Project kick-off: four-wheel camera robot car kit

Schools and clubs want a small car that pupils of 14 and up build, program and drive from a browser while watching its video. We plan 20,000 kits a year. It is a cheap product, so cost matters at every piece.

**Use**
- Indoors and dry, on hard floors and short carpet.
- Climbs a 20° ramp and reaches at least 0.5 m/s on the level.
- Turns round inside a 300 mm circle.
- Clears 15 mm obstacles between its wheels.
- Lens at least 80 mm above the floor, looking forward.
- Survives being driven into a chair leg at top speed.
- Drives for at least 45 minutes on a charge, with an off switch that cuts all drives.

**Limits**
- No more than 230 mm long, 150 mm wide and 130 mm high.
- No more than 600 g, ready to run.

**Must fit**
- Camera module: ESP32-CAM, 27 x 40.5 mm, two rows of eight pins 22.86 mm apart, 5 V at up to 310 mA. It must be programmable over USB-C without being taken out, and USB must not be able to run the wheels.
- Supply: 7.4 V nominal from the protected button-top 18650 cells that schools already own and charge outside the car. They are 18.4 mm across, 67 to 70 mm long and hold 2,200 mAh.
- Spare wheels and drive units of the common hobby pattern: shaft 5.4 mm across, 3.6 mm over two flats, standing 9 mm out of each side of the unit; two 3 mm mounting holes 17.5 mm apart, 20.6 mm from the axle.

**Building and service**
- Pupils assemble it with hand tools and do no soldering.
- They must be able to open a drive unit with a screwdriver, see how it works and change a single worn part.

Processes, suppliers and what we make or buy are open.

The designer's answer:

**What the ramp and the turning circle ask of the wheels**

At the 600 g limit, a 20° ramp takes 0.6 x 9.81 x sin 20° = 2.0 N, plus about 0.3 N of rolling drag. On 69 mm tyres, four driven wheels need 2.3 / 4 x 0.0345 = 0.020 N m each. Two driven wheels and a castor would need 0.040 N m, above the 0.03 N m at which I rate a small brushed drive. So all four are driven.

A steered axle loses on the circle. With a 135 mm wheelbase and 30° of lock, the middle of the rear axle alone runs on a 468 mm circle. I run the two sides at different speeds instead. Turning about its middle, the car would need its own diagonal, 245 mm. With the battery over the rear axle the pivot moves back by an estimated 20 mm, which makes it 2 x √(122² + 67.5²) = 279 mm.

The price is scrubbing. With a track of 109 mm, the wheels must push with 0.78 of their grip on average. At a friction of 1 that is 0.78 x 1.47 N x 0.0345 = 0.040 N m, for short spells. The rear wheels carry more weight and need about 0.052 N m.

**Choosing 48 to 1**

The motor is a bought 130-size unit: 3 to 6 V, 9,600 rpm at 4.5 V, 5 ohm. Reaching 0.5 m/s needs 138 rpm at the wheel, so the ratio can't exceed 69. The ramp needs at least 48 x 0.020 / 0.03 = 32. I take 48, which gives 200 rpm and 0.72 m/s.

With all four stalled on 7.4 V, each motor gets (7.4 - 1.5) / (2.5 + 1.15 + 0.7) / 2 = 0.68 A. At 4.1 mN m/A, 50% efficiency and 0.08 A idle current, that is 0.059 N m, against the rear wheels' 0.052. A 7.0 V pack gives only 0.054 N m, so the lowest voltage at which the car still turns has to be worked out and tested.

**A gearbox that pupils can open**

At 80,000 units a year, moulding our own gearbox makes sense, and every gear becomes a spare part. The train uses two parallel axes 11.25 mm apart: the output shaft and one 1.5 mm steel pin. A third axis at the same spacing would stand 22.5 mm from the axle, past the fixed mounting holes.

- The stages are 10 to 30 by crown gear, 9 to 36, 18 to 27 and 12 to 32, all module 0.5.
- The loose gears are acetal. The output shaft, with its own gear, is nylon, so the gear that idles on it runs on an unlike plastic.
- The case is two ABS halves with 1.2 mm walls and 0.6° of draft. Two tapping screws close it, and a clear LDPE strap holds the motor.
- A pad 0.1 mm behind the crown gear's rim keeps it from tipping out of mesh.

**Hanging the drives from a flat deck**

The deck is 3 mm black acrylic, 170 x 76 mm, laser cut. A moulded tray would need a large tool and fix every hole position. The width leaves 3.5 mm to each tyre.

Each axle gets one U bracket of 3 mm aluminium 5052, stamped, with tapped legs. Separate blocks would let the left and right drives point differently. Two pegs 20 mm apart, with 0.15 mm of play in the deck, hold the axle square within 0.15 / 20 = 0.4°. The legs end 21 mm above the floor and are the lowest point between the wheels.

**Where two cells fit**

Two cells in series give 7.4 V. Under the deck the brackets leave 84 mm along the car and the drives about 38 mm across it, too little both ways for a closed box of 92 x 42 mm. So the box goes on top, lying across the car over the rear axle. It is 92 mm long and overhangs the tyres, whose tops stand 11.5 mm above the deck. On 15 mm brass posts it clears them by 3.5 mm. The same posts lift the driver board and leave room for slack motor leads under it.

The box and lid are moulded ABS. The lid hooks in at one end and clicks shut at the other. Hooks stand 0.7 mm further out than the contacts' dimples, so a reversed cell's flat end doesn't touch.

**Driver and heat**

I use an L298N dual bridge, one half per side. A MOSFET bridge wastes less, but it would put nearly all of 7.4 V on 6 V motors. The L298N drops about 1.5 V at light load.

At rated torque each side draws 0.78 A, and the chip loses 2 x 0.78 x (1.5 + 1.15 x 0.78) = 3.7 W. The finned aluminium sink is 35 mm tall and has about 42 cm² of surface.

That sink can burn a finger, so a moulded nylon guard stands over it; ABS would soften so close to it. The guard's front and sides stop 4 mm above the board and its roof has 3.8 mm slots, which let air through but no fingertip. I allow 11 W/m²K under it, against 15 in the open. That puts the sink some 80 K above the room, to be measured. At 25 mm tall it would be 116 K.

A low-dropout regulator feeds the camera. It needs 5.5 V. When all four motors start on a 7.0 V pack, about 3 A through 0.3 ohm still leaves 6.1 V. On full cells it turns (8.4 - 5) x 0.31 = 1.1 W into heat, which goes into the board's copper; so near the sink, that has to be measured.

A 2 A resettable fuse protects the motor rail. Eight Schottky diodes carry the motors' current when the bridge switches off, because the L298N has none of its own.

**Keeping the knock off the camera**

A flat wall meets the tyres first, by 3 mm. A chair leg between them meets the lens. I estimate 36 N at 0.72 m/s, still to be tested.

The bracket is 3 mm ABS sheet, laser cut and bent hot. Acrylic is stiffer but cracks. Metal would sit close to the solder tails of the carrier board. The weakest section is in the bend beside the header slot, 16 x 3 mm: 36 x 21 / 24 = 31.5 MPa on average, against about 40 that ABS bears briefly. The lens sits 8.5 mm off centre, so its side takes more and may pass 40 even at this speed; that has to be worked out. Full cells allow 0.72 x 6.9 / 4.5 = 1.1 m/s, and then the average is 31.5 x 1.1 / 0.72 = 48 MPa, too much. A springy bumper on the deck must meet the leg before the lens does; its stiffness and its load on the acrylic have to be worked out.

The module plugs into a carrier board with a USB-C socket and serial bridge. A transistor there cuts USB off from the driver's 5 V. Its gate hangs on the USB supply, which feeds the carrier through a diode, so plugging in a cable switches it off.

**Wiring**

- Eight motor leads rise through an 11 x 30 mm slot to screw terminals.
- Two battery leads go round the driver to its supply terminal. A sleeve inside the box takes a pull on them.
- Six jumpers plug onto the carrier. The two supply jumpers dip through a second slot.
- Motors, contacts and switch come with their leads soldered on, and the driver and carrier boards come with their parts soldered. The boards' resistors and small capacitors aren't drawn.

**Building and service**

1. Build the gearboxes, greased.
2. Fit posts and motor brackets to the deck, then bolt the drives to the brackets from outside.
3. Mount the driver, with the guard over its sink held by the two rear screws, and clamp the motor leads in its terminals. Mount the battery box with contacts and switch, clamp its leads too, then put in the cells.
4. Mount the camera bracket, carrier and module, then connect the jumpers.
5. Press on the wheels last, because they cover the gearbox bolts. Crush ribs in the hubs should let them go on and off with about 50 N, to be tested.

To service a drive, pull its wheel, undo two bolts, unhook the strap and undo two screws.

**Check against the brief**

- Size: met as drawn, 204 x 135 x 116 mm against 230 x 150 x 130, which leaves 26 mm of length for the bumper.
- Mass: not shown yet, about 540 g by estimate against 600 g, leads included; the bumper and the motors' heat cut-outs have 60 g to share, and the complete car has to be weighed.
- Ramp: met on torque, 0.020 against 0.03 N m.
- Speed: met, 0.72 m/s unloaded; 0.3 N of rolling drag takes 0.0026 of the 0.043 N m at stall, which leaves about 0.68 m/s against 0.5.
- Short carpet: to be tested; at rated torque the wheels push with 4 x 0.03 / 0.0345 = 3.5 N, but the carpet's drag isn't known.
- Turning circle: to be tested; about 280 mm by estimate, and the bumper's corners must stay within the 300 mm.
- Clearance: met, 21 mm against 15.
- Lens height: met, 97 mm against 80.
- Running time: met, 2.2 Ah / (1.55 + 0.31 A) = 71 minutes against 45, even at rated torque.
- Chair leg: missed on full cells, 48 MPa against about 40; with the bumper to be tested, for the bracket and for the lens itself.
- Browser driving with video: to be tested; the module has the radio and camera, the rest depends on the program.
- Module and cells: met in size, with sockets 22.86 mm apart and a bay for cells 18.4 mm across and 67 to 70 mm long; the driver's 5 V regulator gives 0.5 A against the module's 0.31 A, and its heat is to be measured.
- USB-C: to be tested; the socket, the serial bridge and the cut-off transistor are in place, but programming and cut-off have to be tried on a built carrier.
- Hobby-pattern spares: met in size, with a 5.4 mm shaft, 3.6 mm over its flats and 9 mm out, and holes 17.5 mm apart, 20.6 mm from the axle. The shaft's ends taper by 0.16 mm for the mould, so the grip of other wheels on them is to be tested.
- Off switch: met; it is rated 5 A against 3.6 A at most.
- Hand tools, no soldering, drives that open: met. The screws cut their thread in ABS, which wears with repeated opening; how many openings it lasts has to be tested.
- Cost: not costed; parts and moulds have to be priced before release.

Weak spots:

- Full cells leave up to 6.9 V for 6 V motors and would drive the car faster into that chair leg. The program must hold the average near 4.5 V on straight runs and give full duty only for turns, where the rear wheels may need more than the 0.043 N m that 4.5 V leaves.
- Long turns on a grippy floor draw about 1.9 A, and the warm fuse may hold only 1.6 to 1.75 A. It sits 3.4 mm from the regulator, whose heat may bring it below even the rated 1.55 A; that has to be measured. The chip then loses about 5 W, too much for its sink over minutes. The program must limit such turns to a time that fuse and sink both bear, still to be worked out.
- One jammed side draws about 1.7 A, which the fuse may pass. Only the chip's heat cut-out then stops it. Each motor needs a heat cut-out of its own, because a single jammed wheel at 4.5 V draws only 4.5 / (5 + 1.15 + 0.35) = 0.7 A, less than the 0.95 A of a whole side in long turns; the temperature at which it opens has to be worked out.
- The sink can burn a finger after hard driving, so the car must not be driven without the guard. How much the guard slows the cooling, and how warm it gets itself, have to be measured.
- The springs push on an unbraced end wall of the battery box. It is 2 mm thick, and its creep has to be tested with 70 mm cells.

Open points, missed so far and not yet in the model that follows; both hold up its release:

- the heat cut-out on each motor
- the bumper

design.py (build123d, millimetres) builds the pieces and their assembly, and ends with product, the parts list, where each made piece names the folder of its shop programs. Its other words: bodies: what moves as one, the first standing still; joins: how the copies of a body hold; joints: a tree, each at 0 in the pose drawn; holds_by: the pair that keeps a setting, or hand, or load; stops: copies that meet at the end of a range; couples: gears, screws, belts and cables; rolls: how it runs on the floor; cables: drawn only; order: each copy with the way it comes from, and how far; show: about six seconds of the product at work; along: threaded on before the wire is fixed; yearly: how many are made in a year; spec: the ratings, loads, sizes and flows of such a product; turn: leaves its place by turning; drives: what moves each axis. Part 1 of 3:

FILE: design.py
"""Four-wheel camera car kit: x forward, y to its left, z up, the floor at z = 0."""
from math import acos, cos, pi, radians, sin, tan

from build123d import *


ADD, CUT, KEEP = Mode.ADD, Mode.SUBTRACT, Mode.INTERSECT
ON_FLOOR = (Align.CENTER, Align.CENTER, Align.MIN)
DRAFT = 0.6
WALL = 1.2
PITCH = 2.54  # 0.1 inch headers
M3_CLEAR, M2_CLEAR = 3.2, 2.2
M3_CUT, M2_CUT = 3.4, 2.4  # screw holes in laser-cut sheet

# Chassis
WHEELBASE, TRACK = 135, 109
TYRE_R, TYRE_W = 34.5, 26
SHEET = 3
DECK_L, DECK_W, DECK_CORNER = 170, 76, 8  # outline
DECK_TOP = 57.5
DECK_UNDER = DECK_TOP - SHEET
LEAD_SLOT_X, LEAD_SLOT = -15, (11, 30)  # size
JUMPER_SLOT_X, JUMPER_SLOT = 30, (17, 20)  # size
POST_H, POST_AF = 15, 4.7
POST_TOP = DECK_TOP + POST_H
WAFER_D, WAFER_H = 5.5, 0.9
M3_NUT_H, M2_NUT_H = 2.4, 1.6

# Rim: axis z, outer face up
RIM_R, RIM_HALF, RIM_SEAT_R, RIM_LIP = 25.75, 12.5, 24.3, 1.4
RIM_BORE_R, RIM_GROOVE_R, WINDOW_R, LEDGE_Z = 22.7, 24.2, 20.3, 9.8
SPOKES, SPOKE_TIP_R, SPOKE_TIP_W, SPOKE_ROOT_R, SPOKE_BLEND = 5, 23, 5.3, 9.7, 4
SPOKE_BACK_Z, SPOKE_TIP_Z, SPOKE_DIMPLE_R = 8, 11.2, 15
DISH_R, DISH_FLOOR_R, DISH_Z, CAP_R, STUD_R = 8.9, 7, 8, 4.7, 6
HUB_D = 9.2
SPOKE_ANGLES = {"front right": 92, "front left": 50, "rear right": 111, "rear left": 70}

# Tyre
TREAD_PITCHES, TREAD_DEPTH, TREAD_GAP, TREAD_SLANT = 25, 0.9, 2, 22
TREAD_RINGS, RING_W = (-6, 0, 6), 1.2
TYRE_WALL, TYRE_CROWN, BEAD_STRETCH, SIDEWALL_R = 2.8, 1.3, 0.5, 30.9

# Gearbox: origin on the axle in the case joint, x toward the motor, z outboard
MOTOR_Y = 29
CASE_HALF, CASE_END, CASE_NOSE_R = 11.3, 25.8, 4
OUTER_DEPTH, INNER_DEPTH = 8.7, 10.3
NECK_END, NECK_R, NECK_FLAT = 37.3, 11.2, 8.6
LUG_X, LUG_L, LUG_W, LUG_H = 31, 4.6, 4.8, 0.9
PIP_D, PIP_H = 4, 1.8
TAB_W, TAB_T, TAB_HOLE = 5, 2.5, 2.6
BOLT_X, BOLT_PITCH = 20.6, 17.5  # TT gearmotor mounting holes
BOLTS = [(BOLT_X, s * BOLT_PITCH / 2) for s in (1, -1)]
CASE_SCREWS, CASE_SCREW_SEAT = [(23.1, s * 4.9) for s in (1, -1)], 7.1
PEGS, PEG_D, PEG_H = [(-8.6, s * 8.6) for s in (1, -1)], 1.5, 2
MOTOR_X = 26
STRAP_W, STRAP_T, STRAP_TIP, STRAP_RING = 9.5, 1, 28.3, 18
STRAP_EYE_W, STRAP_EYE_END = 12, 38.5

# Gear train, 3 x 4 x 1.5 x 8/3 = 48 to 1
MODULE, PRESSURE, BACKLASH, CENTRES = 0.5, 20, 0.1, 11.25
ADDENDUM, DEDENDUM, TIP_LAND = 1.2, 1.45, 0.2  # long teeth stay in mesh when the journals' play opens the centres
PINION_Z, CROWN_Z, CROWN_PINION_Z = 10, 30, 9
SECOND_Z, SECOND_PINION_Z, THIRD_Z, THIRD_PINION_Z, OUTPUT_Z = 36, 18, 27, 12, 32
PINION_SHIFT, CROWN_PINION_SHIFT, THIRD_PINION_SHIFT = 0.35, 0.35, 0.5
RUN, FLOAT = 0.2, 0.1  # play across a journal, and along it
PIN_D, PIN_L, PIN_FOOT, PIN_FLOAT = 1.5, 18, -9.6, 0.3
THRUST_IN, THRUST_OUT = -8.2, 5.1
OUTPUT_FACE, THIRD_FACE, SECOND_FACE = (-8, -5.8), (-5.4, -3.5), (-0.3, 1.8)
CROWN_FOOT, CROWN_TIP, CROWN_ROOT, CROWN_RING = -0.7, 2.2, 3.3, (7.3, 8.2)
CROWN_BACK, CROWN_PAD_W = CROWN_ROOT + WALL, 3
CROWN_GATE_R, SECOND_GATE_R, THIRD_GATE_R = 3.6, 6, 2.4  # each gate lies outside the boss that its gear runs on, with room for its pip
GATE_D, GATE_PIP, GATE_DIMPLE_D, GATE_DIMPLE_H = 0.7, 0.4, 2.4, 0.5
PINION_L, PINION_SEAT = 4, 5.7
SHAFT_D, SHAFT_FLATS, SHAFT_OUT, FLAT_L, SHAFT_CORE = 5.4, 3.6, 9, 8, 1.8  # TT wheel shaft
SOCKET_PLAY, LEAD_IN = 0.04, 0.3
WHEEL_GRIP, CRUSH_RIB_W, CRUSH_RIB_L = 0.12, 0.6, 4  # a wheel goes on and off with about 50 N
HUB_END = MOTOR_Y + OUTER_DEPTH + SHAFT_OUT - FLAT_L - TRACK / 2

# 130 motor on the standard FA-130 frame: shaft along z, front face at z = 0
CAN_D, CAN_FLATS, CAN_L, CAN_T, CAP_L = 20, 15, 20, 0.5, 5
NOSE_D, NOSE_L, TAIL_D, TAIL_L = 6.15, 1.6, 10, 2.3
SPINDLE_D, SPINDLE_OUT, SPINDLE_TAIL = 2, 9.5, 28.5
ROTOR_D, CORE_Z, COMMUTATOR_D, BUSH_D, BUSH_L = 12.6, (-14, -5), 3.6, 4.5, 1.6
TAG_X, TAG_Z, TAG_OUT = 6, -22.2, 9.5

# Motor bracket
BRACKET_W, BRACKET_T, BRACKET_BEND, BRACKET_DROP, BRACKET_SCREW_Y = 10, 3, 3, 33.5, 8  # web, thickness and leg length
LOCATOR_D, LOCATOR_H, LOCATOR_PLAY, LOCATOR_XS = 3, 1.5, 0.15, (0, 20)  # half-sheared pegs that square the axle in the deck
TONGUE_END, TONGUE_CORNER = LOCATOR_XS[-1] + BRACKET_W / 2, 1.5
BRACKET_HALF = MOTOR_Y - INNER_DEPTH
BRACKET_X = WHEELBASE / 2 - BOLT_X
BRACKET_BOLT_DROPS = [DECK_UNDER - TYRE_R + y for _, y in BOLTS]

# Battery box: origin in the middle of its underside
BOX_X, BOX_W, BOX_L, BOX_H, BOX_R, BOX_SEAM = -66.5, 42, 92, 22.2, 2.7, 14
BOX_POSTS = [(a * 12, b * 17.5) for a in (1, -1) for b in (1, -1)]
BOX_END, BOX_EDGE = BOX_L / 2 - 1.4, 0.6
LATCH_END = BOX_L / 2 - 2  # the end wall with the latch window takes both springs' push unbraced, so it is thicker
LATCH_W, LATCH_H, LATCH_PLAY, LATCH_TOP = 11.2, 2.2, 0.5, 20.4
CATCH_W, CATCH_T, CATCH_Z, CATCH_GAP, CATCH_BITE = 8, 1.1, 10, 0.2, 0.6  # the lid's spring catch at the far end
CATCH_IN_ANGLE, CATCH_OUT_ANGLE, LID_SWING = 30, 45, 4.5
BOX_SCREW_SEAT, DISC_D, DISC_T = 0.9, 8, 0.2  # sunk heads, each under a paper disc
CELL_D, CELL_L, CELL_X, CELL_Z = 18.4, 69, 9.9, 11.5  # protected button-top 18650; the bay takes 67 to 70
PLATE_T, PLATE_W, PLATE_H, EAR_W, EAR_H, EAR_HOLE = 0.4, 12, 16, 4, 3.6, 1.6
DIMPLE_D, DIMPLE_H = 3.8, 0.8
BARB, BARB_FOOT, BARB_TOP = 0.3, 1, 2.5
SPRING_D, SPRING_WIRE, SPRING_FITTED, SPRING_FREE, SPRING_COILS = 7.2, 0.7, 6, 9.5, 3.25
PLATE_STANDOFF, HOLDER_H, HOOK_H, FLARE = 0.9, 14, 7, 0.4
POLARITY_YS, POLARITY_L = (-36, 28), 4
LINK_Y = -BOX_END + PLATE_STANDOFF + PLATE_T
TERMINAL_Y = LINK_Y + DIMPLE_H + CELL_L + SPRING_FITTED
PARTITION_Y = TERMINAL_Y + PLATE_T + PLATE_STANDOFF
SWITCH_SIZE, SWITCH_THROW, KNOB, SWITCH_PIN_PITCH = (12.7, 6.4, 6.7), 3, 4, 4.7  # SS-12D10
SWITCH_X, SWITCH_Z = WALL + 0.15 + (SWITCH_SIZE[0] - BOX_W) / 2, BOX_SEAM - SWITCH_SIZE[2] / 2
BRACE_X, BRACE_H = 7.5, 11
LEAD_EXIT, SLEEVE_L = (15, 4.5), 4

# Driver board: origin in the middle of its underside
DRIVER_X, DRIVER_SIZE, DRIVER_T, DRIVER_HOLE_PITCH = -14.5, 43, 1.6, 37
DRIVER_POSTS = [(a * DRIVER_HOLE_PITCH / 2, b * DRIVER_HOLE_PITCH / 2) for a in (1, -1) for b in (1, -1)]
SINK_FACE, SINK_W, SINK_H, SINK_BASE, SINK_FINS, SINK_WINGS, FIN_T = -11.7, 23, 35, 2.5, 10, 5.7, 1.2
FIN_PITCH, SINK_PIN_D, SINK_PIN_HOLE, SINK_PIN_KNURL, SINK_PIN_IN, SINK_PIN_L = 6.8, 2, 2.05, 2.2, 5, 8
SINK_RIDGES, RIDGE_PITCH, RIDGE_H = 5, 1.1, 0.25
SINK_BOSS = 4.5  # the base between the middle fins, for the chip screw's thread
SINK_PINS = [(-1.9, s * 9.6) for s in (1, -1)]
GUARD_GAP, GUARD_LIFT, GUARD_FOOT, GUARD_FOOT_W = 2.5, 4, 1, 6  # openings of at most 4 mm stop a fingertip short of the sink
GUARD_SLOT, GUARD_SLOT_PITCH = (8.6, 3.8), (10.2, 5.2)
CHIP_HOLE_Z, CHIP_TAB_T, CHIP_LEG_X = 17.8, 1.6, 4.5  # Multiwatt15
CHIP_LEGS = [(CHIP_LEG_X + 2 * PITCH * (1 - k % 2), (k - 7) * PITCH / 2) for k in range(15)]
TERMINAL_PITCH, TERMINAL_D, TERMINAL_H, WIRE_Z = 5, 7.6, 10, 3.4
TERMINAL_SCREW_D, TERMINAL_SCREW_L = 2.5, 4
DOVETAIL_Y, DOVETAIL_H = 2.7, 6
MOTOR_TERMINAL_X, TERMINAL_INSET, SUPPLY_TERMINAL_Y = 7, 17.5, -7.3
LOGIC_X, LOGIC_Y = 19, 1.7
LOGIC_PINS = [(LOGIC_X, LOGIC_Y + k * PITCH) for k in range(6)]
ENABLE_PINS = [(LOGIC_X - PITCH, LOGIC_PINS[k][1]) for k in (0, 5)]
CAPACITORS, CAPACITOR_D, CAPACITOR_H = [(3.8, -6.8), (10.9, 8.1)], 8, 10.4
DIODES = [(x, s * 18.3) for s in (1, -1) for x in (-12.8, -9.2, -5.6, -2)]
REGULATOR, FUSE = (2.5, 5.5), (10.8, 0)
PIN_SQ, PIN_TAIL, PIN_FREE, HEADER_H, PLUG_L = 0.64, 3, 6, 2.5, 14
HEADER_HOLE, TERMINAL_HOLE, CHIP_HOLE = 1, 1.3, 1

# Camera bracket and carrier board; the carrier's x runs across the car, its y up, its z forward
CAMERA_POST_X, CAMERA_POST_Y = 67, 9.5
FOOT_BACK, FOOT_W, BEND_X, LEAN = 6, 32, 6.4, 2
BEND_R = SHEET
UPRIGHT_W, UPRIGHT_H, UPRIGHT_CORNER, SHOULDER_ANGLE, NOTCH_R = 36, 37.5, 1.5, 80, 1
CARRIER_UP, CARRIER_SIZE, CARRIER_T = 17, 36, 1.2
CARRIER_SCREWS = [(x, s * y) for x, y in ((-15, 15), (15, 11.5)) for s in (1, -1)]
HEADER_Y, DRIVE_WAYS, SERIAL_WAYS = 6.5 * PITCH, 6, 4
DRIVE_SLOT, SERIAL_SLOT, HEADER_SLOT_H = DRIVE_WAYS * PITCH + 0.8, SERIAL_WAYS * PITCH + 0.8, 3.2
SOCKET_X, SOCKET_Y, SOCKET_H, TAIL_SLOT = -4.5, 4.5 * PITCH, 8.5, (20, 2.2)
ROW, DRIVE_ROW, SERIAL_ROW = ([(k - (ways - 1) / 2) * PITCH for k in range(ways)] for ways in (8, DRIVE_WAYS, SERIAL_WAYS))
USB_SIZE, BUTTON_X, BUTTON_Y = (7.4, 8.9, 3.2), -16.6, 9.5
USB_MOUTH = -CARRIER_SIZE / 2 - 0.3
SERIAL_BRIDGE, USB_TRANSISTOR, USB_DIODE = (-2, 0), (8, 3), (8, -4)
ESP_L, ESP_W, ESP_T = 40.5, 27, 1.2  # ESP32-CAM
ESP_Z = CARRIER_T + SOCKET_H + HEADER_H
CARD_X, CARD_SIZE, LENS_X, LENS_Y = 8, (15, 14.7, 1.9), 9.5, 1


# ---------------------------------------------------------------- features used by several pieces

def pillar(d, z0, z1, at=((0, 0),), mode=ADD, draft=0):
    """Round bosses or holes, d across at z0, narrowing toward z1 by the draft."""
    h = abs(z1 - z0)
    radii = (d / 2, d / 2 - h * tan(radians(draft)))[::1 if z1 > z0 else -1]
    with Locations(*[(x, y, min(z0, z1)) for x, y in at]):
        Cone(*radii, h, align=ON_FLOOR, mode=mode) if draft else Cylinder(d / 2, h, align=ON_FLOOR, mode=mode)


def lead_in(d, z, way, at=((0, 0),)):
    """A 45 degree chamfer at the mouth of bores that run from z in this direction."""
    pillar(d + 2 * LEAD_IN, z, z + way * 2 * LEAD_IN, at, CUT, 45)


def block(x0, x1, y0, y1, z0, z1, mode=ADD):
    with Locations(((x0 + x1) / 2, (y0 + y1) / 2, (z0 + z1) / 2)):
        Box(abs(x1 - x0), abs(y1 - y0), abs(z1 - z0), mode=mode)


def rib(x0, x1, y0, y1, z0, z1, mode=ADD, draft=DRAFT):
    """A moulded rib or pocket with these sizes at z0, narrowing toward z1."""
    length, width, height = abs(x1 - x0), abs(y1 - y0), abs(z1 - z0)
    lean = height * tan(radians(draft))
    with Locations(((x0 + x1) / 2, (y0 + y1) / 2, (z0 + z1) / 2)):
        Wedge(length, height, width, lean, lean, length - lean, width - lean, rotation=(90 if z1 > z0 else -90, 0, 0), mode=mode)


def flare(x0, x1, y0, y1, z):
    """A 45 degree lead-in round a pocket whose mouth is at z."""
    rib(min(x0, x1) - FLARE, max(x0, x1) + FLARE, min(y0, y1) - FLARE, max(y0, y1) + FLARE, z, z - FLARE - 0.1, CUT, 45)


def gate_pip(r, z):
    """What a torn pin gate leaves on a gear's web."""
    pillar(GATE_D, z, z + GATE_PIP, [(r, 0)])


def outline(points, plane=Plane.XY):
    return plane * Face(Wire.make_polygon(points))


def both_sides(points):
    """A closed outline from its half above the x axis."""
    return [(x, -y) for x, y in points] + points[::-1]


def flatted(d, flats):
    """A circle with two flats, which face along y."""
    with BuildSketch() as sketch:
        Circle(d / 2)
        Rectangle(2 * d, flats, mode=KEEP)
    return sketch.sketch


def involute(angle):
    return tan(angle) - angle


def half_tooth(teeth, shift, r):
    """Half the angle that a tooth takes up at radius r, in radians."""
    base = MODULE * teeth / 2 * cos(radians(PRESSURE))
    thick = MODULE * (pi / 2 + 2 * shift * tan(radians(PRESSURE))) - BACKLASH / 2
    return thick / (MODULE * teeth) + involute(radians(PRESSURE)) - involute(acos(min(base / r, 1)))


def spur(teeth, shift, z0, z1):
    """Involute teeth from z0 to z1, one on the x axis; they are topped where they would lose their land."""
    pitch_r = MODULE * teeth / 2
    root, tip = pitch_r - MODULE * (DEDENDUM - shift), pitch_r + MODULE * (ADDENDUM + shift)
    while 2 * tip * half_tooth(teeth, shift, tip) < TIP_LAND:
        tip -= 0.01
    start = max(root, pitch_r * cos(radians(PRESSURE)))
    start = root if start - root < 0.1 else start

    def point(k, side, r):
        angle = 2 * pi * k / teeth + side * half_tooth(teeth, shift, r)
        return r * cos(angle), r * sin(angle), z0

    edges = []
    for k in range(teeth):
        for side in (-1, 1):
            edges.append(Edge.make_three_point_arc(*[point(k, side, r) for r in (start, (start + tip) / 2, tip)]))
            if start > root:
                edges.append(Edge.make_line(point(k, side, root), point(k, side, start)))
        edges += [Edge.make_line(point(k, -1, tip), point(k, 1, tip)), Edge.make_line(point(k, 1, root), point(k + 1, -1, root))]
    extrude(Face(Wire(edges)), z1 - z0, dir=(0, 0, 1))


# ---------------------------------------------------------------- chassis

DECK_POSTS = ([(BOX_X + x, y) for x, y in BOX_POSTS] + [(DRIVER_X + x, y) for x, y in DRIVER_POSTS]
              + [(CAMERA_POST_X, s * CAMERA_POST_Y) for s in (1, -1)])
BRACKET_SCREWS = [(a * BRACKET_X, b * BRACKET_SCREW_Y) for a in (1, -1) for b in (1, -1)]


def make_deck():
    with BuildPart() as deck:
        with BuildSketch():
            RectangleRounded(DECK_L, DECK_W, DECK_CORNER)
            with Locations(*DECK_POSTS, *BRACKET_SCREWS):
                Circle(M3_CUT / 2, mode=CUT)
            with Locations(*[(a * (BRACKET_X + x), 0) for a in (1, -1) for x in LOCATOR_XS]):
                Circle((LOCATOR_D + LOCATOR_PLAY) / 2, mode=CUT)
            for x, size in ((LEAD_SLOT_X, LEAD_SLOT), (JUMPER_SLOT_X, JUMPER_SLOT)):
                with Locations((x, 0)):
                    RectangleRounded(*size, SHEET, mode=CUT)
        extrude(amount=SHEET)
    return deck.part


def make_motor_bracket():
    """One U for each axle, its web pegged under the deck and a gearbox on each tapped leg; the tongue points to the axle."""
    with BuildPart() as bracket:
        with BuildSketch(Plane.YZ):
            with Locations((0, -BRACKET_DROP)):
                RectangleRounded(2 * BRACKET_HALF, 2 * BRACKET_DROP, BRACKET_BEND + BRACKET_T)
                RectangleRounded(2 * (BRACKET_HALF - BRACKET_T), 2 * (BRACKET_DROP - BRACKET_T), BRACKET_BEND, mode=CUT)
            Rectangle(3 * BRACKET_HALF, 2 * BRACKET_DROP, mode=KEEP)
        extrude(amount=BRACKET_W / 2, both=True)
        fillet(bracket.edges().filter_by(Axis.Y).group_by(Axis.Z)[0], BRACKET_T)
        half = BRACKET_W / 2
        with BuildSketch() as tongue:
            Polygon(*both_sides([(0, BRACKET_SCREW_Y), (half, BRACKET_SCREW_Y), (half, half), (TONGUE_END, half)]), align=None)
            fillet([v for v in tongue.vertices() if v.X < TONGUE_END and abs(v.Y) < BRACKET_SCREW_Y], TONGUE_CORNER)
            chamfer(tongue.vertices().group_by(Axis.X)[-1], TONGUE_CORNER)
        extrude(amount=-BRACKET_T)
        pegs = [(x, 0) for x in LOCATOR_XS]
        pillar(LOCATOR_D, 0, LOCATOR_H, pegs)
        chamfer(bracket.edges().group_by(Axis.Z)[-1], LEAD_IN)
        pillar(LOCATOR_D, -BRACKET_T, LOCATOR_H - BRACKET_T, pegs, CUT)
        pillar(M3_CLEAR, 0, -BRACKET_T, [(0, s * BRACKET_SCREW_Y) for s in (1, -1)], CUT)
        with Locations(*[(0, 0, -drop) for drop in BRACKET_BOLT_DROPS]):
            Cylinder(1.5, 3 * BRACKET_HALF, rotation=(90, 0, 0), mode=CUT)  # M3
    return bracket.part


def bend_plane(angle):
    """The section through the camera bracket's bend, that far round from the foot; z runs on along the sheet."""
    a = radians(angle)
    return Plane(origin=(BEND_X, 0, BEND_R + SHEET), x_dir=(0, 1, 0), z_dir=(cos(a), 0, sin(a)))


BEND_END = bend_plane(90 + LEAN)
CARRIER_PLANE = Plane(origin=BEND_END.from_local_coords((0, -BEND_R - SHEET, CARRIER_UP)), x_dir=(0, 1, 0), z_dir=-BEND_END.y_dir)
HEADER_SLOT_ANGLE = 64  # where the lower header's slot begins in the bend


def make_camera_bracket():
    """Of tough sheet, with no sharp inside corner: the camera takes the knock when the car runs into something."""
    bend_axis = Axis((BEND_X, 0, BEND_R + SHEET), (0, -1, 0))
    with BuildPart() as bracket:
        with BuildSketch() as foot:
            with Locations(((BEND_X - FOOT_BACK) / 2, 0)):
                Rectangle(BEND_X + FOOT_BACK, FOOT_W)
            fillet(foot.vertices().group_by(Axis.X)[0], UPRIGHT_CORNER)
            with Locations((0, CAMERA_POST_Y), (0, -CAMERA_POST_Y)):
                Circle(M3_CUT / 2, mode=CUT)
        extrude(amount=SHEET)
        for start, width, mode in ((0, FOOT_W, ADD), (SHOULDER_ANGLE, UPRIGHT_W, ADD), (HEADER_SLOT_ANGLE, DRIVE_SLOT, CUT)):
            with BuildSketch(bend_plane(start)):
                with Locations((0, -BEND_R - SHEET / 2)):
                    Rectangle(width, SHEET)
            revolve(axis=bend_axis, revolution_arc=90 + LEAN - start, mode=mode)
        for angle, width in ((SHOULDER_ANGLE, FOOT_W), (HEADER_SLOT_ANGLE, DRIVE_SLOT)):
            corners = [bend_plane(angle).from_local_coords((s * width / 2, -BEND_R - SHEET / 2)) for s in (1, -1)]
            fillet([bracket.edges().sort_by_distance(corner)[0] for corner in corners], NOTCH_R)
        with BuildSketch(CARRIER_PLANE) as upright:
            with Locations((0, UPRIGHT_H / 2 - CARRIER_UP)):
                Rectangle(UPRIGHT_W, UPRIGHT_H)
            fillet(upright.vertices().group_by(Axis.Y)[-1], UPRIGHT_CORNER)
            for y, length in ((-HEADER_Y, DRIVE_SLOT), (HEADER_Y, SERIAL_SLOT)):
                with Locations((0, y)):
                    RectangleRounded(length, HEADER_SLOT_H, NOTCH_R, mode=CUT)
            with Locations((SOCKET_X, SOCKET_Y), (SOCKET_X, -SOCKET_Y)):
                SlotOverall(*TAIL_SLOT, mode=CUT)
            with Locations(*CARRIER_SCREWS):
                Circle(M2_CUT / 2, mode=CUT)
        extrude(amount=-SHEET)
    return bracket.part


# ---------------------------------------------------------------- wheel

def shaft_end(shoulder, way, stations, mode=ADD):
    """The TT shaft's end with its two flats; shaft and socket share the taper. stations: (distance from the shoulder, oversize)."""
    sizes = [(shoulder + way * along, more - 2 * along * tan(radians(DRAFT))) for along, more in stations]
    loft([Pos(0, 0, z) * flatted(SHAFT_D + more, SHAFT_FLATS + more) for z, more in sizes], ruled=True, mode=mode)


def make_rim():
    lip_z = RIM_HALF - RIM_LIP
    with BuildPart() as rim:
        # five tapering spokes under a shallow cone, hollow from behind
        with BuildSketch(Plane.XY.offset(SPOKE_BACK_Z)) as star:
            corners = (Vector(SPOKE_TIP_R, -SPOKE_TIP_W / 2), Vector(SPOKE_TIP_R, SPOKE_TIP_W / 2), Vector(SPOKE_ROOT_R, 0).rotate(Axis.Z, 180 / SPOKES))
            Polygon(*[c.rotate(Axis.Z, k * 360 / SPOKES) for k in range(SPOKES) for c in corners], align=None)
            fillet(star.vertices().sort_by_distance((0, 0, 0))[:SPOKES], SPOKE_BLEND)
        extrude(amount=RIM_HALF - SPOKE_BACK_Z, taper=2)
        revolve(outline([(0, 0), (RIM_R, 0), (RIM_R, SPOKE_TIP_Z), (SPOKE_TIP_R, SPOKE_TIP_Z), (DISH_R, RIM_HALF - 0.1), (0, RIM_HALF - 0.1)], Plane.XZ), Axis.Z, mode=KEEP)
        with BuildSketch(Plane.XY.offset(SPOKE_BACK_Z)):
            with PolarLocations(0, SPOKES):
                Polygon(*both_sides([(DISH_R + 2.5, 3.5), (WINDOW_R - 0.5, 1.8)]), align=None)
        extrude(amount=2, taper=2, mode=CUT)
        # barrel with a lip at each end, and the stepped ring round the spokes
        with BuildSketch(Plane.XZ) as barrel:
            Polygon((WINDOW_R - 0.1, SPOKE_BACK_Z), (RIM_BORE_R, SPOKE_BACK_Z), (RIM_BORE_R + 0.3, -RIM_HALF), (RIM_R, -RIM_HALF), (RIM_R, -lip_z - 0.1),
                    (RIM_SEAT_R, -lip_z), (RIM_SEAT_R, lip_z), (RIM_R, lip_z + 0.1), (RIM_R, RIM_HALF), (RIM_BORE_R - 0.2, RIM_HALF), (RIM_BORE_R - 0.5, LEDGE_Z), (WINDOW_R, LEDGE_Z), align=None)
            fillet([v for v in barrel.vertices() if abs(v.Y) > RIM_HALF - 0.1], 0.6)
            with Locations((RIM_GROOVE_R, RIM_HALF + 1)):
                Circle(1.15, mode=CUT)
        revolve(axis=Axis.Z)
        # centre dish with its cap and four studs
        pillar(2 * DISH_FLOOR_R + 3.6, SPOKE_BACK_Z, DISH_Z - 1.6, draft=20)
        revolve(outline([(0, DISH_Z + 1), (CAP_R - 0.4, DISH_Z + 1), (CAP_R, DISH_Z), (DISH_FLOOR_R, DISH_Z), (DISH_R + 0.2, RIM_HALF + 0.3), (0, RIM_HALF + 0.3)], Plane.XZ), Axis.Z, mode=CUT)
        pillar(1.3, DISH_Z, DISH_Z + 0.7, [(a * STUD_R * cos(pi / 4), b * STUD_R * sin(pi / 4)) for a in (1, -1) for b in (1, -1)], draft=15)
        pillar(1.7, RIM_HALF, RIM_HALF - 1, [(SPOKE_DIMPLE_R * cos(2 * pi * k / SPOKES), SPOKE_DIMPLE_R * sin(2 * pi * k / SPOKES)) for k in range(SPOKES)], CUT, 20)
        # hub, its ribs, and the socket for the TT shaft
        pillar(HUB_D, DISH_Z - 1.6, HUB_END, draft=DRAFT)
        for k in range(SPOKES):
            web = [outline(both_sides([(3, t), (x, t)]), Plane.XY.offset(z)) for x, t, z in ((DISH_FLOOR_R + 1, 0.7, DISH_Z - 1.6), (HUB_D / 2, 0.5, -6))]
            loft([face.rotate(Axis.Z, k * 360 / SPOKES) for face in web], ruled=True)
        shaft_end(HUB_END, 1, [(0, 2 * LEAD_IN), (LEAD_IN, SOCKET_PLAY), (FLAT_L + 0.5, SOCKET_PLAY)], CUT)
        pillar(SHAFT_FLATS - 0.3, HUB_END + FLAT_L, DISH_Z - 0.6, mode=CUT, draft=DRAFT)
        # four crush ribs grip the shaft's flats
        crest = [(SHAFT_FLATS / 2 + proud - along * tan(radians(DRAFT)), HUB_END + along) for along, proud in (
            (FLAT_L - CRUSH_RIB_L - 1, 0.2), (FLAT_L - CRUSH_RIB_L, -WHEEL_GRIP / 2), (FLAT_L + 0.5, -WHEEL_GRIP / 2), (FLAT_L + 0.5, 0.2))]
        for x in (1.3, -1.3):
            for s in (1, -1):
                extrude(outline([(s * y, z) for y, z in crest], Plane.YZ.offset(x)), CRUSH_RIB_W / 2, both=True)
    return rim.part


def tyre_room():
    """Half the section of all that lies inside the tyre, in x and z."""
    bead_r, bead_z, roof = RIM_SEAT_R - BEAD_STRETCH, RIM_HALF - RIM_LIP - 2.4, TYRE_R - TYRE_WALL
    with BuildSketch(Plane.XZ) as room:
        with BuildLine():
            Polyline((bead_r, bead_z), (bead_r, TYRE_W), (0, TYRE_W), (0, -TYRE_W), (bead_r, -TYRE_W), (bead_r, -bead_z))
            ThreePointArc((roof - 1.1, -8), (roof, 0), (roof - 1.1, 8))
            for s in (1, -1):
                Line((bead_r, s * bead_z), (bead_r + 2, s * bead_z))
                ThreePointArc((bead_r + 2, s * bead_z), (roof - 3.2, s * (TYRE_W / 2 - TYRE_WALL)), (roof - 1.1, s * 8))
        make_face()
    return room.sketch


def make_tyre():
    half, lip_z = TYRE_W / 2, RIM_HALF - RIM_LIP
    with BuildPart() as tread_layer:
        with BuildSketch(Plane.XZ):
            with BuildLine():
                floor = TYRE_R - TREAD_DEPTH
                ThreePointArc((floor - TYRE_CROWN, -8.8), (floor, 0), (floor - TYRE_CROWN, 8.8))
                for s in (1, -1):
                    ThreePointArc((floor - TYRE_CROWN, s * 8.8), (floor - TYRE_CROWN - 0.5, s * 10.2), (SIDEWALL_R + 0.2, s * 11.3))
                Polyline((SIDEWALL_R + 0.2, 11.3), (SIDEWALL_R + 0.2, half + 1), (TYRE_R + 1, half + 1), (TYRE_R + 1, -half - 1), (SIDEWALL_R + 0.2, -half - 1), (SIDEWALL_R + 0.2, -11.3))
            make_face()
        revolve(axis=Axis.Z)
    with BuildPart() as tyre:
        with BuildSketch(Plane.XZ):
            with BuildLine():
                ThreePointArc((TYRE_R - TYRE_CROWN, -9), (TYRE_R, 0), (TYRE_R - TYRE_CROWN, 9))
                for s in (1, -1):
                    ThreePointArc((TYRE_R - TYRE_CROWN, s * 9), (TYRE_R - TYRE_CROWN - 0.9, s * 10.9), (SIDEWALL_R, s * (half - 0.6)))
                    Line((SIDEWALL_R, s * (half - 0.6)), (SIDEWALL_R - 0.3, s * (half - 0.3)))
                    ThreePointArc((SIDEWALL_R - 0.3, s * (half - 0.3)), (SIDEWALL_R - 2.2, s * half), (RIM_R + 0.3, s * (half - 0.8)))
                    Polyline((RIM_R + 0.3, s * (half - 0.8)), (RIM_R + 0.1, s * lip_z), (RIM_BORE_R, s * lip_z))
                Line((RIM_BORE_R, lip_z), (RIM_BORE_R, -lip_z))
            make_face()
        revolve(axis=Axis.Z)
        revolve(tyre_room(), Axis.Z, mode=CUT)
        # four rows of blocks: ring grooves, straight shoulder grooves, and slanted ones half a pitch on
        step, grooves = 360 / TREAD_PITCHES, []
        for z in TREAD_RINGS:
            grooves.append(tread_layer.part & Pos(0, 0, z) * Solid.make_cylinder(2 * TYRE_R, RING_W, Plane.XY.offset(-RING_W / 2)))
        add(grooves, mode=CUT)
        row = TREAD_RINGS[-1]
        for s in (1, -1):
            shoulder = tread_layer.part & Pos(TYRE_R, 0, s * (row + half / 2)) * Solid.make_box(half, TREAD_GAP, half, Plane((-half / 2, -TREAD_GAP / 2, -half / 2)))
            bar = Solid.make_box(half, RING_W + 0.2, row + 0.6, Plane((-half / 2, -RING_W / 2 - 0.1, -row / 2 - 0.3)))
            slanted = tread_layer.part & Rot(0, 0, step / 2) * Pos(TYRE_R, 0, s * row / 2) * Rot(s * TREAD_SLANT, 0, 0) * bar
            add([groove.rotate(Axis.Z, (k + 0.3 + (s < 0) / 2) * step) for k in range(TREAD_PITCHES) for groove in (shoulder, slanted)], mode=CUT)
    return tyre.part


# ---------------------------------------------------------------- gearbox

def case_half(depth, thrust_z):
    """What both halves share; the joint face is z = 0 and the half rises from it."""
    inside, floor = CASE_HALF - WALL, depth - WALL
    with BuildPart() as neck_room:
        extrude(Plane.YZ.offset(CASE_END - 1) * flatted(CAN_D + RUN, CAN_FLATS + RUN), NECK_END)
        rib(MOTOR_X - 0.1, 2 * NECK_END, -CAN_D, CAN_D, 0, NECK_FLAT, KEEP)
    with BuildPart() as neck:
        extrude(Plane.YZ.offset(CASE_END - 1) * flatted(2 * NECK_R, 2 * NECK_FLAT), NECK_END)
        rib(0, NECK_END, -CAN_D, CAN_D, 0, NECK_FLAT + 1, KEEP)
        extrude(outline([(LUG_X, NECK_FLAT), (LUG_X + LUG_L, NECK_FLAT), (LUG_X + LUG_L, NECK_FLAT + 0.2), (LUG_X + 1.5, NECK_FLAT + LUG_H), (LUG_X, NECK_FLAT + LUG_H)], Plane.XZ), LUG_W / 2, both=True)
    with BuildPart() as half:
        with BuildSketch() as plan:
            Polygon(*both_sides([(-CASE_HALF, CASE_HALF), (CASE_END, CASE_HALF)]), align=None)
            fillet(plan.vertices().group_by(Axis.X)[0], CASE_NOSE_R)
        extrude(amount=depth, taper=DRAFT)
        fillet([e for e in half.edges().group_by(Axis.Z)[-1] if e.center().X < CASE_END - 1], 0.5)
        add(neck.part)
        add(neck_room.part, mode=CUT)
        # gear room: it leaves solid corners for the pegs, the bolts and the screws
        extrude(outline(both_sides([(-inside, 4.4), (-4.4, inside), (BOLT_X - 2.7, inside), (BOLT_X - 2.7, 7), (BOLT_X, 3.5), (BOLT_X, 1.9), (CASE_END - WALL, 1.9)])), floor, taper=DRAFT, mode=CUT)
        with Locations((MOTOR_X - 0.4, 0, 0)):
            Cylinder(NOSE_D / 2 + 0.05, NOSE_L + 1.2, rotation=(0, 90, 0), mode=CUT)
        pillar(SHAFT_D + 2.8, floor, thrust_z, draft=DRAFT)
        pillar(PIN_D + 2, floor, thrust_z, [(CENTRES, 0)], draft=DRAFT)
        pillar(M3_CLEAR + 0.1, 0, depth, BOLTS, CUT, DRAFT)
    return half.part


def make_outer_case():
    with BuildPart() as case:
        add(case_half(OUTER_DEPTH, THRUST_OUT))
        # the bearing boss runs on as a C, past the crown gear, to hold the second gear down
        pillar(SHAFT_D + 2.6, THRUST_OUT, SECOND_FACE[1] + FLOAT, draft=DRAFT)
        rib(1.5, SHAFT_D + 1, -SHAFT_D, SHAFT_D, 0, THRUST_OUT, CUT)
        # a pad behind the crown gear's rim holds it in mesh with the motor pinion
        rib(CENTRES + CROWN_RING[1] - WALL, CENTRES + CROWN_RING[1], -CROWN_PAD_W / 2, CROWN_PAD_W / 2, OUTER_DEPTH - WALL, CROWN_BACK + FLOAT)
        pillar(journal(0), 0, OUTER_DEPTH, mode=CUT, draft=DRAFT)
        pillar(PIP_D, OUTER_DEPTH, OUTER_DEPTH + PIP_H, [(CENTRES, 0)], draft=3)
        fillet(case.edges().group_by(Axis.Z)[-1], 0.7)
        pillar(PIN_D + 0.05, 0, PIN_FOOT + PIN_L + PIN_FLOAT, [(CENTRES, 0)], CUT)
        pillar(2.15, 0, OUTER_DEPTH, CASE_SCREWS, CUT, DRAFT)
        pillar(3.8, OUTER_DEPTH, CASE_SCREW_SEAT, CASE_SCREWS, CUT, DRAFT)
        pillar(PEG_D + 0.1, 0, OUTER_DEPTH - 2, PEGS, CUT, DRAFT)
        lead_in(PEG_D + 0.1, 0, 1, PEGS)
        lead_in(PIN_D + 0.05, THRUST_OUT, 1, [(CENTRES, 0)])
        lead_in(journal(0), SECOND_FACE[1] + FLOAT, 1)
    return case.part


def make_inner_case():
    with BuildPart() as case:
        add(case_half(INNER_DEPTH, -THRUST_IN))
        pillar(SHAFT_D + RUN + 0.05, 0, INNER_DEPTH, mode=CUT)
        pillar(PIN_D + 0.05, 0, -PIN_FOOT, [(CENTRES, 0)], CUT)
        lead_in(SHAFT_D + RUN, -THRUST_IN, 1)
        lead_in(PIN_D + 0.05, -THRUST_IN, 1, [(CENTRES, 0)])
        pillar(1.5, 0, INNER_DEPTH - 2, CASE_SCREWS, CUT, DRAFT)
        pillar(1.8, INNER_DEPTH, 1.6, PEGS, CUT, DRAFT)
        pillar(PEG_D, 0, -PEG_H, PEGS, draft=2)
        with BuildSketch() as tab:
            Polygon(*both_sides([(-CASE_HALF - TAB_W, TAB_W / 2), (0.5 - CASE_HALF, TAB_W / 2)]), align=None)
            fillet(tab.vertices().group_by(Axis.X)[0], 1.5)
        extrude(amount=TAB_T, taper=DRAFT)
        pillar(TAB_HOLE, 0, TAB_T, [(-CASE_HALF - TAB_W / 2, 0)], CUT)
    return case.part


def journal(z):
    """The bore that runs on the output shaft at z; the shaft thickens by its draft toward the gear."""
    return SHAFT_D + RUN + 2 * (OUTER_DEPTH + SHAFT_OUT - FLAT_L - z) * tan(radians(DRAFT))


def make_output_shaft():
    ends = (-INNER_DEPTH - SHAFT_OUT, OUTER_DEPTH + SHAFT_OUT)
    with BuildPart() as shaft:
        for root, end, way in zip(OUTPUT_FACE, ends, (-1, 1)):
            pillar(SHAFT_D + 0.02, end - way * FLAT_L, root, draft=-DRAFT)
            shaft_end(end - way * FLAT_L, way, [(0, 0), (FLAT_L - LEAD_IN, 0), (FLAT_L, -2 * LEAD_IN)])
        spur(OUTPUT_Z, 0, *OUTPUT_FACE)
        pillar(SHAFT_D + 2.2, THRUST_IN + FLOAT, THIRD_FACE[0] - 0.2)
        for end, way in zip(ends, (-1, 1)):
            pillar(SHAFT_CORE, end, sum(ends) / 2 + way * 0.8, mode=CUT, draft=DRAFT)
    return shaft.part


def make_third_gear():
    with BuildPart() as gear:
        spur(THIRD_Z, 0, *THIRD_FACE)
        spur(THIRD_PINION_Z, THIRD_PINION_SHIFT, THRUST_IN + FLOAT, THIRD_FACE[0])
        pillar(PIN_D + 1.9, THIRD_FACE[1], CROWN_FOOT - FLOAT, draft=DRAFT)
        pillar(PIN_D + RUN, THRUST_IN, CROWN_FOOT, mode=CUT)
        lead_in(PIN_D + RUN, THRUST_IN + FLOAT, 1)
    return gear.part


def make_second_gear():
    """It idles on the output shaft."""
    with BuildPart() as gear:
        spur(SECOND_Z, -CROWN_PINION_SHIFT, *SECOND_FACE)
        spur(SECOND_PINION_Z, 0, THIRD_FACE[0] - 0.2 + FLOAT, SECOND_FACE[0])
        pillar(journal(THRUST_IN), THRUST_IN, THRUST_OUT, mode=CUT, draft=DRAFT)
        lead_in(journal(THIRD_FACE[0]), THIRD_FACE[0] - 0.2 + FLOAT, 1)
        pillar(GATE_DIMPLE_D, SECOND_FACE[1], SECOND_FACE[1] - GATE_DIMPLE_H, [(SECOND_GATE_R, 0)], CUT, 30)
        gate_pip(SECOND_GATE_R, SECOND_FACE[1] - GATE_DIMPLE_H)
    return gear.part


def crown_tooth(r):
    """The rack tooth that the motor pinion rolls on at radius r of the crown."""
    rolling = r * PINION_Z / CROWN_Z
    slope = tan(acos(MODULE * PINION_Z / 2 * cos(radians(PRESSURE)) / rolling))
    half = rolling * (pi / PINION_Z - half_tooth(PINION_Z, PINION_SHIFT, rolling)) - BACKLASH / 2
    flank = [(half + (z - rolling) * slope, z) for z in (CROWN_TIP, CROWN_ROOT)]
    return outline(flank + [(-y, z) for y, z in flank[::-1]], Plane.YZ.offset(r))


def make_crown_gear():
    with BuildPart() as tooth:
        loft([crown_tooth(r) for r in CROWN_RING], ruled=True)
    with BuildPart() as gear:
        pillar(2 * CROWN_RING[1] + 0.1, CROWN_ROOT, CROWN_BACK)
        with PolarLocations(0, CROWN_Z):
            add(tooth.part)
        spur(CROWN_PINION_Z, CROWN_PINION_SHIFT, CROWN_FOOT, CROWN_ROOT)
        pillar(PIN_D + 2.2, CROWN_BACK, THRUST_OUT - FLOAT)
        pillar(PIN_D + RUN, CROWN_FOOT, THRUST_OUT, mode=CUT)
        lead_in(PIN_D + RUN, CROWN_FOOT, 1)
        gate_pip(CROWN_GATE_R, CROWN_BACK)
    return gear.part


def make_motor_pinion():
    with BuildPart() as pinion:
        spur(PINION_Z, PINION_SHIFT, 0, PINION_L)
        pillar(SPINDLE_D - 0.05, 0, PINION_L, mode=CUT)
        pillar(SPINDLE_D + 0.4, 0, 0.3, mode=CUT, draft=45)
    return pinion.part


STRAP_END = MOTOR_X + CAN_L + CAP_L
STRAP_BEND = 1.5


def strap_line(out):
    """All that lies within the strap's inside (out = 0) or outside, seen along y."""
    with BuildSketch(Plane.XZ) as line:
        Polygon(*both_sides([(STRAP_TIP - 20 * (not out), NECK_FLAT + out + 0.15 + 0.3 * (not out)), (NECK_END + 0.3, NECK_FLAT + out + 0.02), (STRAP_END + out, CAN_FLATS / 2 + out)]), align=None)
        fillet(line.vertices().group_by(Axis.X)[-1], STRAP_BEND + out)
    return line.sketch


def make_motor_strap():
    with BuildPart() as strap:
        extrude(strap_line(STRAP_T), STRAP_EYE_W, both=True)
        with BuildSketch() as plan:
            Polygon(*both_sides([(STRAP_TIP, STRAP_EYE_W / 2), (STRAP_EYE_END, STRAP_EYE_W / 2), (STRAP_EYE_END + 1, STRAP_W / 2), (STRAP_END + 2 * STRAP_T, STRAP_W / 2)]), align=None)
            fillet(plan.vertices().group_by(Axis.X)[0], 1.5)
        extrude(amount=CAN_D, both=True, mode=KEEP)
        extrude(strap_line(0), STRAP_W, both=True, mode=CUT)
        with BuildSketch(Plane.YZ.offset(STRAP_END)):
            Ellipse(STRAP_RING / 2, CAN_FLATS / 2 - STRAP_BEND)
        extrude(amount=STRAP_T)
        with Locations((STRAP_END, 0, 0)):
            Cylinder(TAIL_D / 2 + 0.15, 4 * STRAP_T, rotation=(0, 90, 0), mode=CUT)
        block(LUG_X, LUG_X + LUG_L + 0.6, -LUG_W / 2 - 0.25, LUG_W / 2 + 0.25, -CAN_D, CAN_D, CUT)
    return strap.part


# ---------------------------------------------------------------- 130 motor, bought complete

def make_motor_can():
    with BuildPart() as can:
        extrude(flatted(CAN_D, CAN_FLATS), -CAN_L)
        fillet(can.edges().group_by(Axis.Z)[-1], 0.8)
        pillar(NOSE_D, 0, NOSE_L)
        extrude(Pos(0, 0, -CAN_T) * flatted(CAN_D - 2 * CAN_T, CAN_FLATS - 2 * CAN_T), -CAN_L, mode=CUT)
        pillar(BUSH_D, -CAN_T, NOSE_L - CAN_T, mode=CUT)
        pillar(SPINDLE_D + 0.6, 0, NOSE_L, mode=CUT)
        block(-1.3, 1.3, -CAN_D, CAN_D, -CAN_L, 1.6 - CAN_L, CUT)
        # lanced stops for the magnets
        for a in (1, -1):
            for b in (1, -1):
                block(a * 2.8, a * 4.2, b * (CAN_FLATS / 2 - 0.25), b * CAN_FLATS, -14.3, -11, CUT)
    return can.part


def make_motor_magnet():
    with BuildPart() as magnet:
        extrude(Pos(0, 0, CORE_Z[0] - 2) * flatted(CAN_D - 2 * CAN_T, CAN_FLATS - 2 * CAN_T), CORE_Z[1] - CORE_Z[0] + 4)
        pillar(ROTOR_D + 0.8, 0, -CAN_L, mode=CUT)
        block(-CAN_D, 3.5, -CAN_D, CAN_D, 0, -CAN_L, CUT)
    return magnet.part


def brush_path(side):
    return [(side * x, y) for x, y in ((TAG_X + 0.15, TAG_OUT), (TAG_X + 0.15, 4), (COMMUTATOR_D / 2 + 0.3, 2), (COMMUTATOR_D / 2 + 0.3, -2),
                                       (COMMUTATOR_D / 2, -2), (COMMUTATOR_D / 2, 2.2), (TAG_X - 0.15, 4.2), (TAG_X - 0.15, TAG_OUT))]


def make_motor_brush():
    """A leaf that bears on the commutator and leaves the cap as the solder tag."""
    with BuildPart() as brush:
        extrude(outline(brush_path(1)), 1, both=True)
    return brush.part


def make_motor_cap():
    back = -CAN_L - CAP_L
    with BuildPart() as cap:
        pillar(CAN_D, -CAN_L, back)
        fillet(cap.edges().group_by(Axis.Z)[0], 3)
        extrude(outline([(-CAN_FLATS / 2, 0), (-CAN_FLATS / 2, back + 1), (1 - CAN_FLATS / 2, back), (CAN_FLATS / 2 - 1, back), (CAN_FLATS / 2, back + 1), (CAN_FLATS / 2, 0)], Plane.YZ), CAN_D, both=True, mode=KEEP)
        extrude(Pos(0, 0, -CAN_L) * flatted(CAN_D - 2 * CAN_T, CAN_FLATS - 2 * CAN_T), 1.6)
        block(-1.3, 1.3, -CAN_FLATS / 2, CAN_FLATS / 2, -CAN_L, 1.6 - CAN_L)
        for side in (1, -1):  # staking notches
            block(side * (CAN_D / 2 - 0.7), side * CAN_D, -1.2, 1.2, -CAN_L, back, CUT)
        pillar(TAIL_D, back, back - TAIL_L)
        extrude(Pos(0, 0, back + 1.5) * flatted(CAN_D - 5, CAN_FLATS - 3), CAP_L + 1, mode=CUT)
        pillar(BUSH_D, back + 1.5, back - BUSH_L / 2, mode=CUT)
        pillar(SPINDLE_D + 0.6, back, back - TAIL_L, mode=CUT)
        for side in (1, -1):
            extrude(outline(brush_path(side), Plane.XY.offset(TAG_Z)), 1, both=True, mode=CUT)
    return cap.part


def make_motor_bush():
    with BuildPart() as bush:
        pillar(BUSH_D, 0, BUSH_L)
        pillar(SPINDLE_D + 0.04, 0, BUSH_L, mode=CUT)
    return bush.part


def make_motor_rotor():
    """Spindle, three-pole core and commutator."""
    with BuildPart() as rotor:
        pillar(SPINDLE_D, -SPINDLE_TAIL, SPINDLE_OUT)
        chamfer(rotor.edges().filter_by(GeomType.CIRCLE), 0.2)
        with BuildSketch(Plane.XY.offset(CORE_Z[0])):
            Circle(ROTOR_D / 2)
            Circle(ROTOR_D / 2 - 0.9, mode=CUT)
            with PolarLocations(ROTOR_D / 2, 3, 60):
                Rectangle(3, 1.6, mode=CUT)
            with PolarLocations(ROTOR_D / 4 - 0.2, 3):
                Rectangle(ROTOR_D / 2 - 0.4, 1.8)
            Circle(2)
        extrude(amount=CORE_Z[1] - CORE_Z[0])
        pillar(COMMUTATOR_D - 0.04, -CAN_L - CAP_L + BUSH_L / 2 + FLOAT, CORE_Z[0])
        pillar(3, CORE_Z[1], NOSE_L - CAN_T - BUSH_L - FLOAT)
    return rotor.part


def make_motor_coil():
    with BuildPart() as coil:
        with BuildSketch(Plane.YZ.offset(2)):
            with Locations((0, sum(CORE_Z) / 2)):
                RectangleRounded(5, CORE_Z[1] - CORE_Z[0] + 4, 2)
                Rectangle(1.8, CORE_Z[1] - CORE_Z[0], mode=CUT)
        extrude(amount=2.7)
    return coil.part


# ---------------------------------------------------------------- battery box

def box_section(inset):
    """The box seen from its end, that far inside; it is widest at the seam."""
    half, slope = BOX_W / 2 - inset, tan(radians(DRAFT))
    side = [(half - (BOX_SEAM - inset) * slope, inset), (half, BOX_SEAM), (half - (BOX_H - inset - BOX_SEAM) * slope, BOX_H - inset)]
    with BuildSketch(Plane.XZ) as section:
        Polygon(*side, *[(-x, z) for x, z in side[::-1]], align=None)
        fillet([v for v in section.vertices() if abs(v.Y - BOX_SEAM) > 1], BOX_R - inset)
    return section.sketch


def lid_room():
    """The hollow of the lid, open toward the latch."""
    with BuildPart() as room:
        extrude(box_section(WALL), BOX_L, both=True)
        rib(-BOX_W, BOX_W, -BOX_L, BOX_END + 0.15, BOX_SEAM, BOX_H, KEEP)
    return room.part


def box_room():
    """The hollow of the box and the lid's place; the end wall with the latch window stands full height."""
    with BuildPart() as room:
        extrude(box_section(WALL), BOX_L, both=True)
        block(-BOX_W, BOX_W, -BOX_L, BOX_L, BOX_SEAM, BOX_H + 1)
        rib(-BOX_W, BOX_W, -LATCH_END, BOX_END, WALL, BOX_H + 1, KEEP, -DRAFT)
        block(-BOX_W, BOX_W, 0, BOX_L, BOX_SEAM, BOX_H + 1)
    return room.part


def catch_face(z):
    """The y of the outer face of the lid's spring arm; it leans by the draft."""
    return BOX_END - CATCH_GAP + (BOX_H - z) * tan(radians(DRAFT))


CATCH_TIP_Y = catch_face(CATCH_Z) + CATCH_GAP + CATCH_BITE
CATCH_FOOT = CATCH_Z - 0.3 - (CATCH_GAP + CATCH_BITE) / tan(radians(CATCH_IN_ANGLE))
CATCH_WINDOW_TOP = CATCH_Z + CATCH_BITE / tan(radians(CATCH_OUT_ANGLE)) + 0.1


def catch_notch():
    """The gap in the lid's end wall in which the spring arm stands free; a thumb there eases the catch."""
    with BuildPart() as notch:
        rib(-CATCH_W / 2 - 1.2, CATCH_W / 2 + 1.2, catch_face(BOX_H + 1), BOX_L / 2 + 2, BOX_H + 1, CATCH_Z)
    return notch.part

def make_battery_box():
    inner, width, depth, height = BOX_W / 2 - 0.7, *SWITCH_SIZE
    with BuildPart() as saddles:
        for y in (-28, -2, 24):
            rib(-inner, inner, y - 0.55, y + 0.55, WALL, 6)
        with Locations((CELL_X, 0, CELL_Z + RUN), (-CELL_X, 0, CELL_Z + RUN)):
            Cylinder(CELL_D / 2 + RUN, BOX_L, rotation=(90, 0, 0), mode=CUT)
    # Each plate slides down between ribs behind it and hooks in front of its edges.
    # The hooks stand further out than the dimple, so a reversed or flat-top (unprotected) cell makes no contact
    seats = [(face, way, edges, face + way * (PLATE_T + PLATE_STANDOFF + 0.6), face - way * RUN) for face, way, edges in ((LINK_Y, -1, (1,)), (TERMINAL_Y, 1, (1, -1)))]
    with BuildPart() as backs:
        for face, way, _, back, front in seats:
            for x in [s * (CELL_X + e * 2.4) for s in (1, -1) for e in (1, -1)]:
                rib(x - 0.65, x + 0.65, face + way * PLATE_T, back, WALL, HOLDER_H)
            flare(-inner, inner, front, face + way * (PLATE_T + 0.15), HOLDER_H)
    with BuildPart() as hooks:
        reach = PLATE_W / 2 + 0.15
        for face, way, edges, back, front in seats:
            for s in (1, -1):
                for e in edges:
                    x = CELL_X + e * reach
                    rib(s * x, s * (x + e * 1.3), front - way * 1.3, back, WALL, HOOK_H)
                    rib(s * (x - e * 1.4), s * (x + e * 1.3), front - way * 1.3, front, WALL, HOOK_H)
                flare(s * (CELL_X - reach), s * (CELL_X + reach), front, face + way * PLATE_T, HOOK_H)
    # The switch drops in between the side wall and a rib, onto two seats with stops behind it
    with BuildPart() as cradle:
        x = SWITCH_X + width / 2 + 0.7
        rib(x - 0.65, x + 0.65, PARTITION_Y + 0.6, BOX_END + 0.6, WALL, BOX_SEAM - 1)
        for s in (1, -1):
            x = SWITCH_X + s * SWITCH_PIN_PITCH / 2
            rib(x - 0.65, x + 0.65, PARTITION_Y + 0.6, BOX_END + 0.6, WALL, BOX_SEAM - height)
            rib(x - 0.58, x + 0.58, PARTITION_Y + 0.7, BOX_END - depth, BOX_SEAM - height, BOX_SEAM - 1)
        flare(SWITCH_X - width / 2, SWITCH_X + width / 2 + 0.15, BOX_END - depth, BOX_END + 1, BOX_SEAM - 1)
    with BuildPart() as box:
        extrude(box_section(0), BOX_L / 2, both=True)
        fillet(box.edges().group_by(Axis.Y)[0] + box.edges().group_by(Axis.Y)[-1], BOX_EDGE)
        add(box_room(), mode=CUT)
        rib(-inner, inner, PARTITION_Y, PARTITION_Y + 1.3, WALL, BOX_SEAM)
        rib(BRACE_X - 0.65, BRACE_X + 0.65, PARTITION_Y + 0.6, BOX_END + 0.6, WALL, BRACE_H)
        for fitting in (saddles, backs, hooks, cradle):
            add(fitting.part)
        # plus and minus signs on the floor
        for s in (1, -1):
            for y in POLARITY_YS:
                block(s * CELL_X - POLARITY_L / 2, s * CELL_X + POLARITY_L / 2, y - 0.5, y + 0.5, WALL, WALL + 0.3)
                if s * y < 0:
                    block(s * CELL_X - 0.5, s * CELL_X + 0.5, y - POLARITY_L / 2, y + POLARITY_L / 2, WALL, WALL + 0.3)
        # in the far end: the knob's slot, the catch's window and the lead hole
        slot = (KNOB + SWITCH_THROW) / 2 + 0.4
        rib(SWITCH_X - slot, SWITCH_X + slot, BOX_END - 1, BOX_L, BOX_SEAM + 1, SWITCH_Z - KNOB / 2 - 0.4, CUT)
        block(-CATCH_W / 2 - 0.05, CATCH_W / 2 + 0.05, BOX_END - 0.5, BOX_L, CATCH_FOOT, CATCH_WINDOW_TOP, CUT)
        with BuildSketch(Plane.XZ.offset(-BOX_END + 0.5)):
            with Locations(LEAD_EXIT):
                SlotOverall(4.2, 2.2, rotation=90)
        extrude(amount=-3, mode=CUT)
        block(-LATCH_W / 2 - LATCH_PLAY, LATCH_W / 2 + LATCH_PLAY, -BOX_L, -LATCH_END + 0.5, LATCH_TOP - LATCH_H - LATCH_PLAY, LATCH_TOP + RUN, CUT)
        pillar(M3_CLEAR, 0, WALL, BOX_POSTS, CUT)
        pillar(WAFER_D + 0.6, BOX_SCREW_SEAT, WALL, BOX_POSTS, CUT)
    return box.part
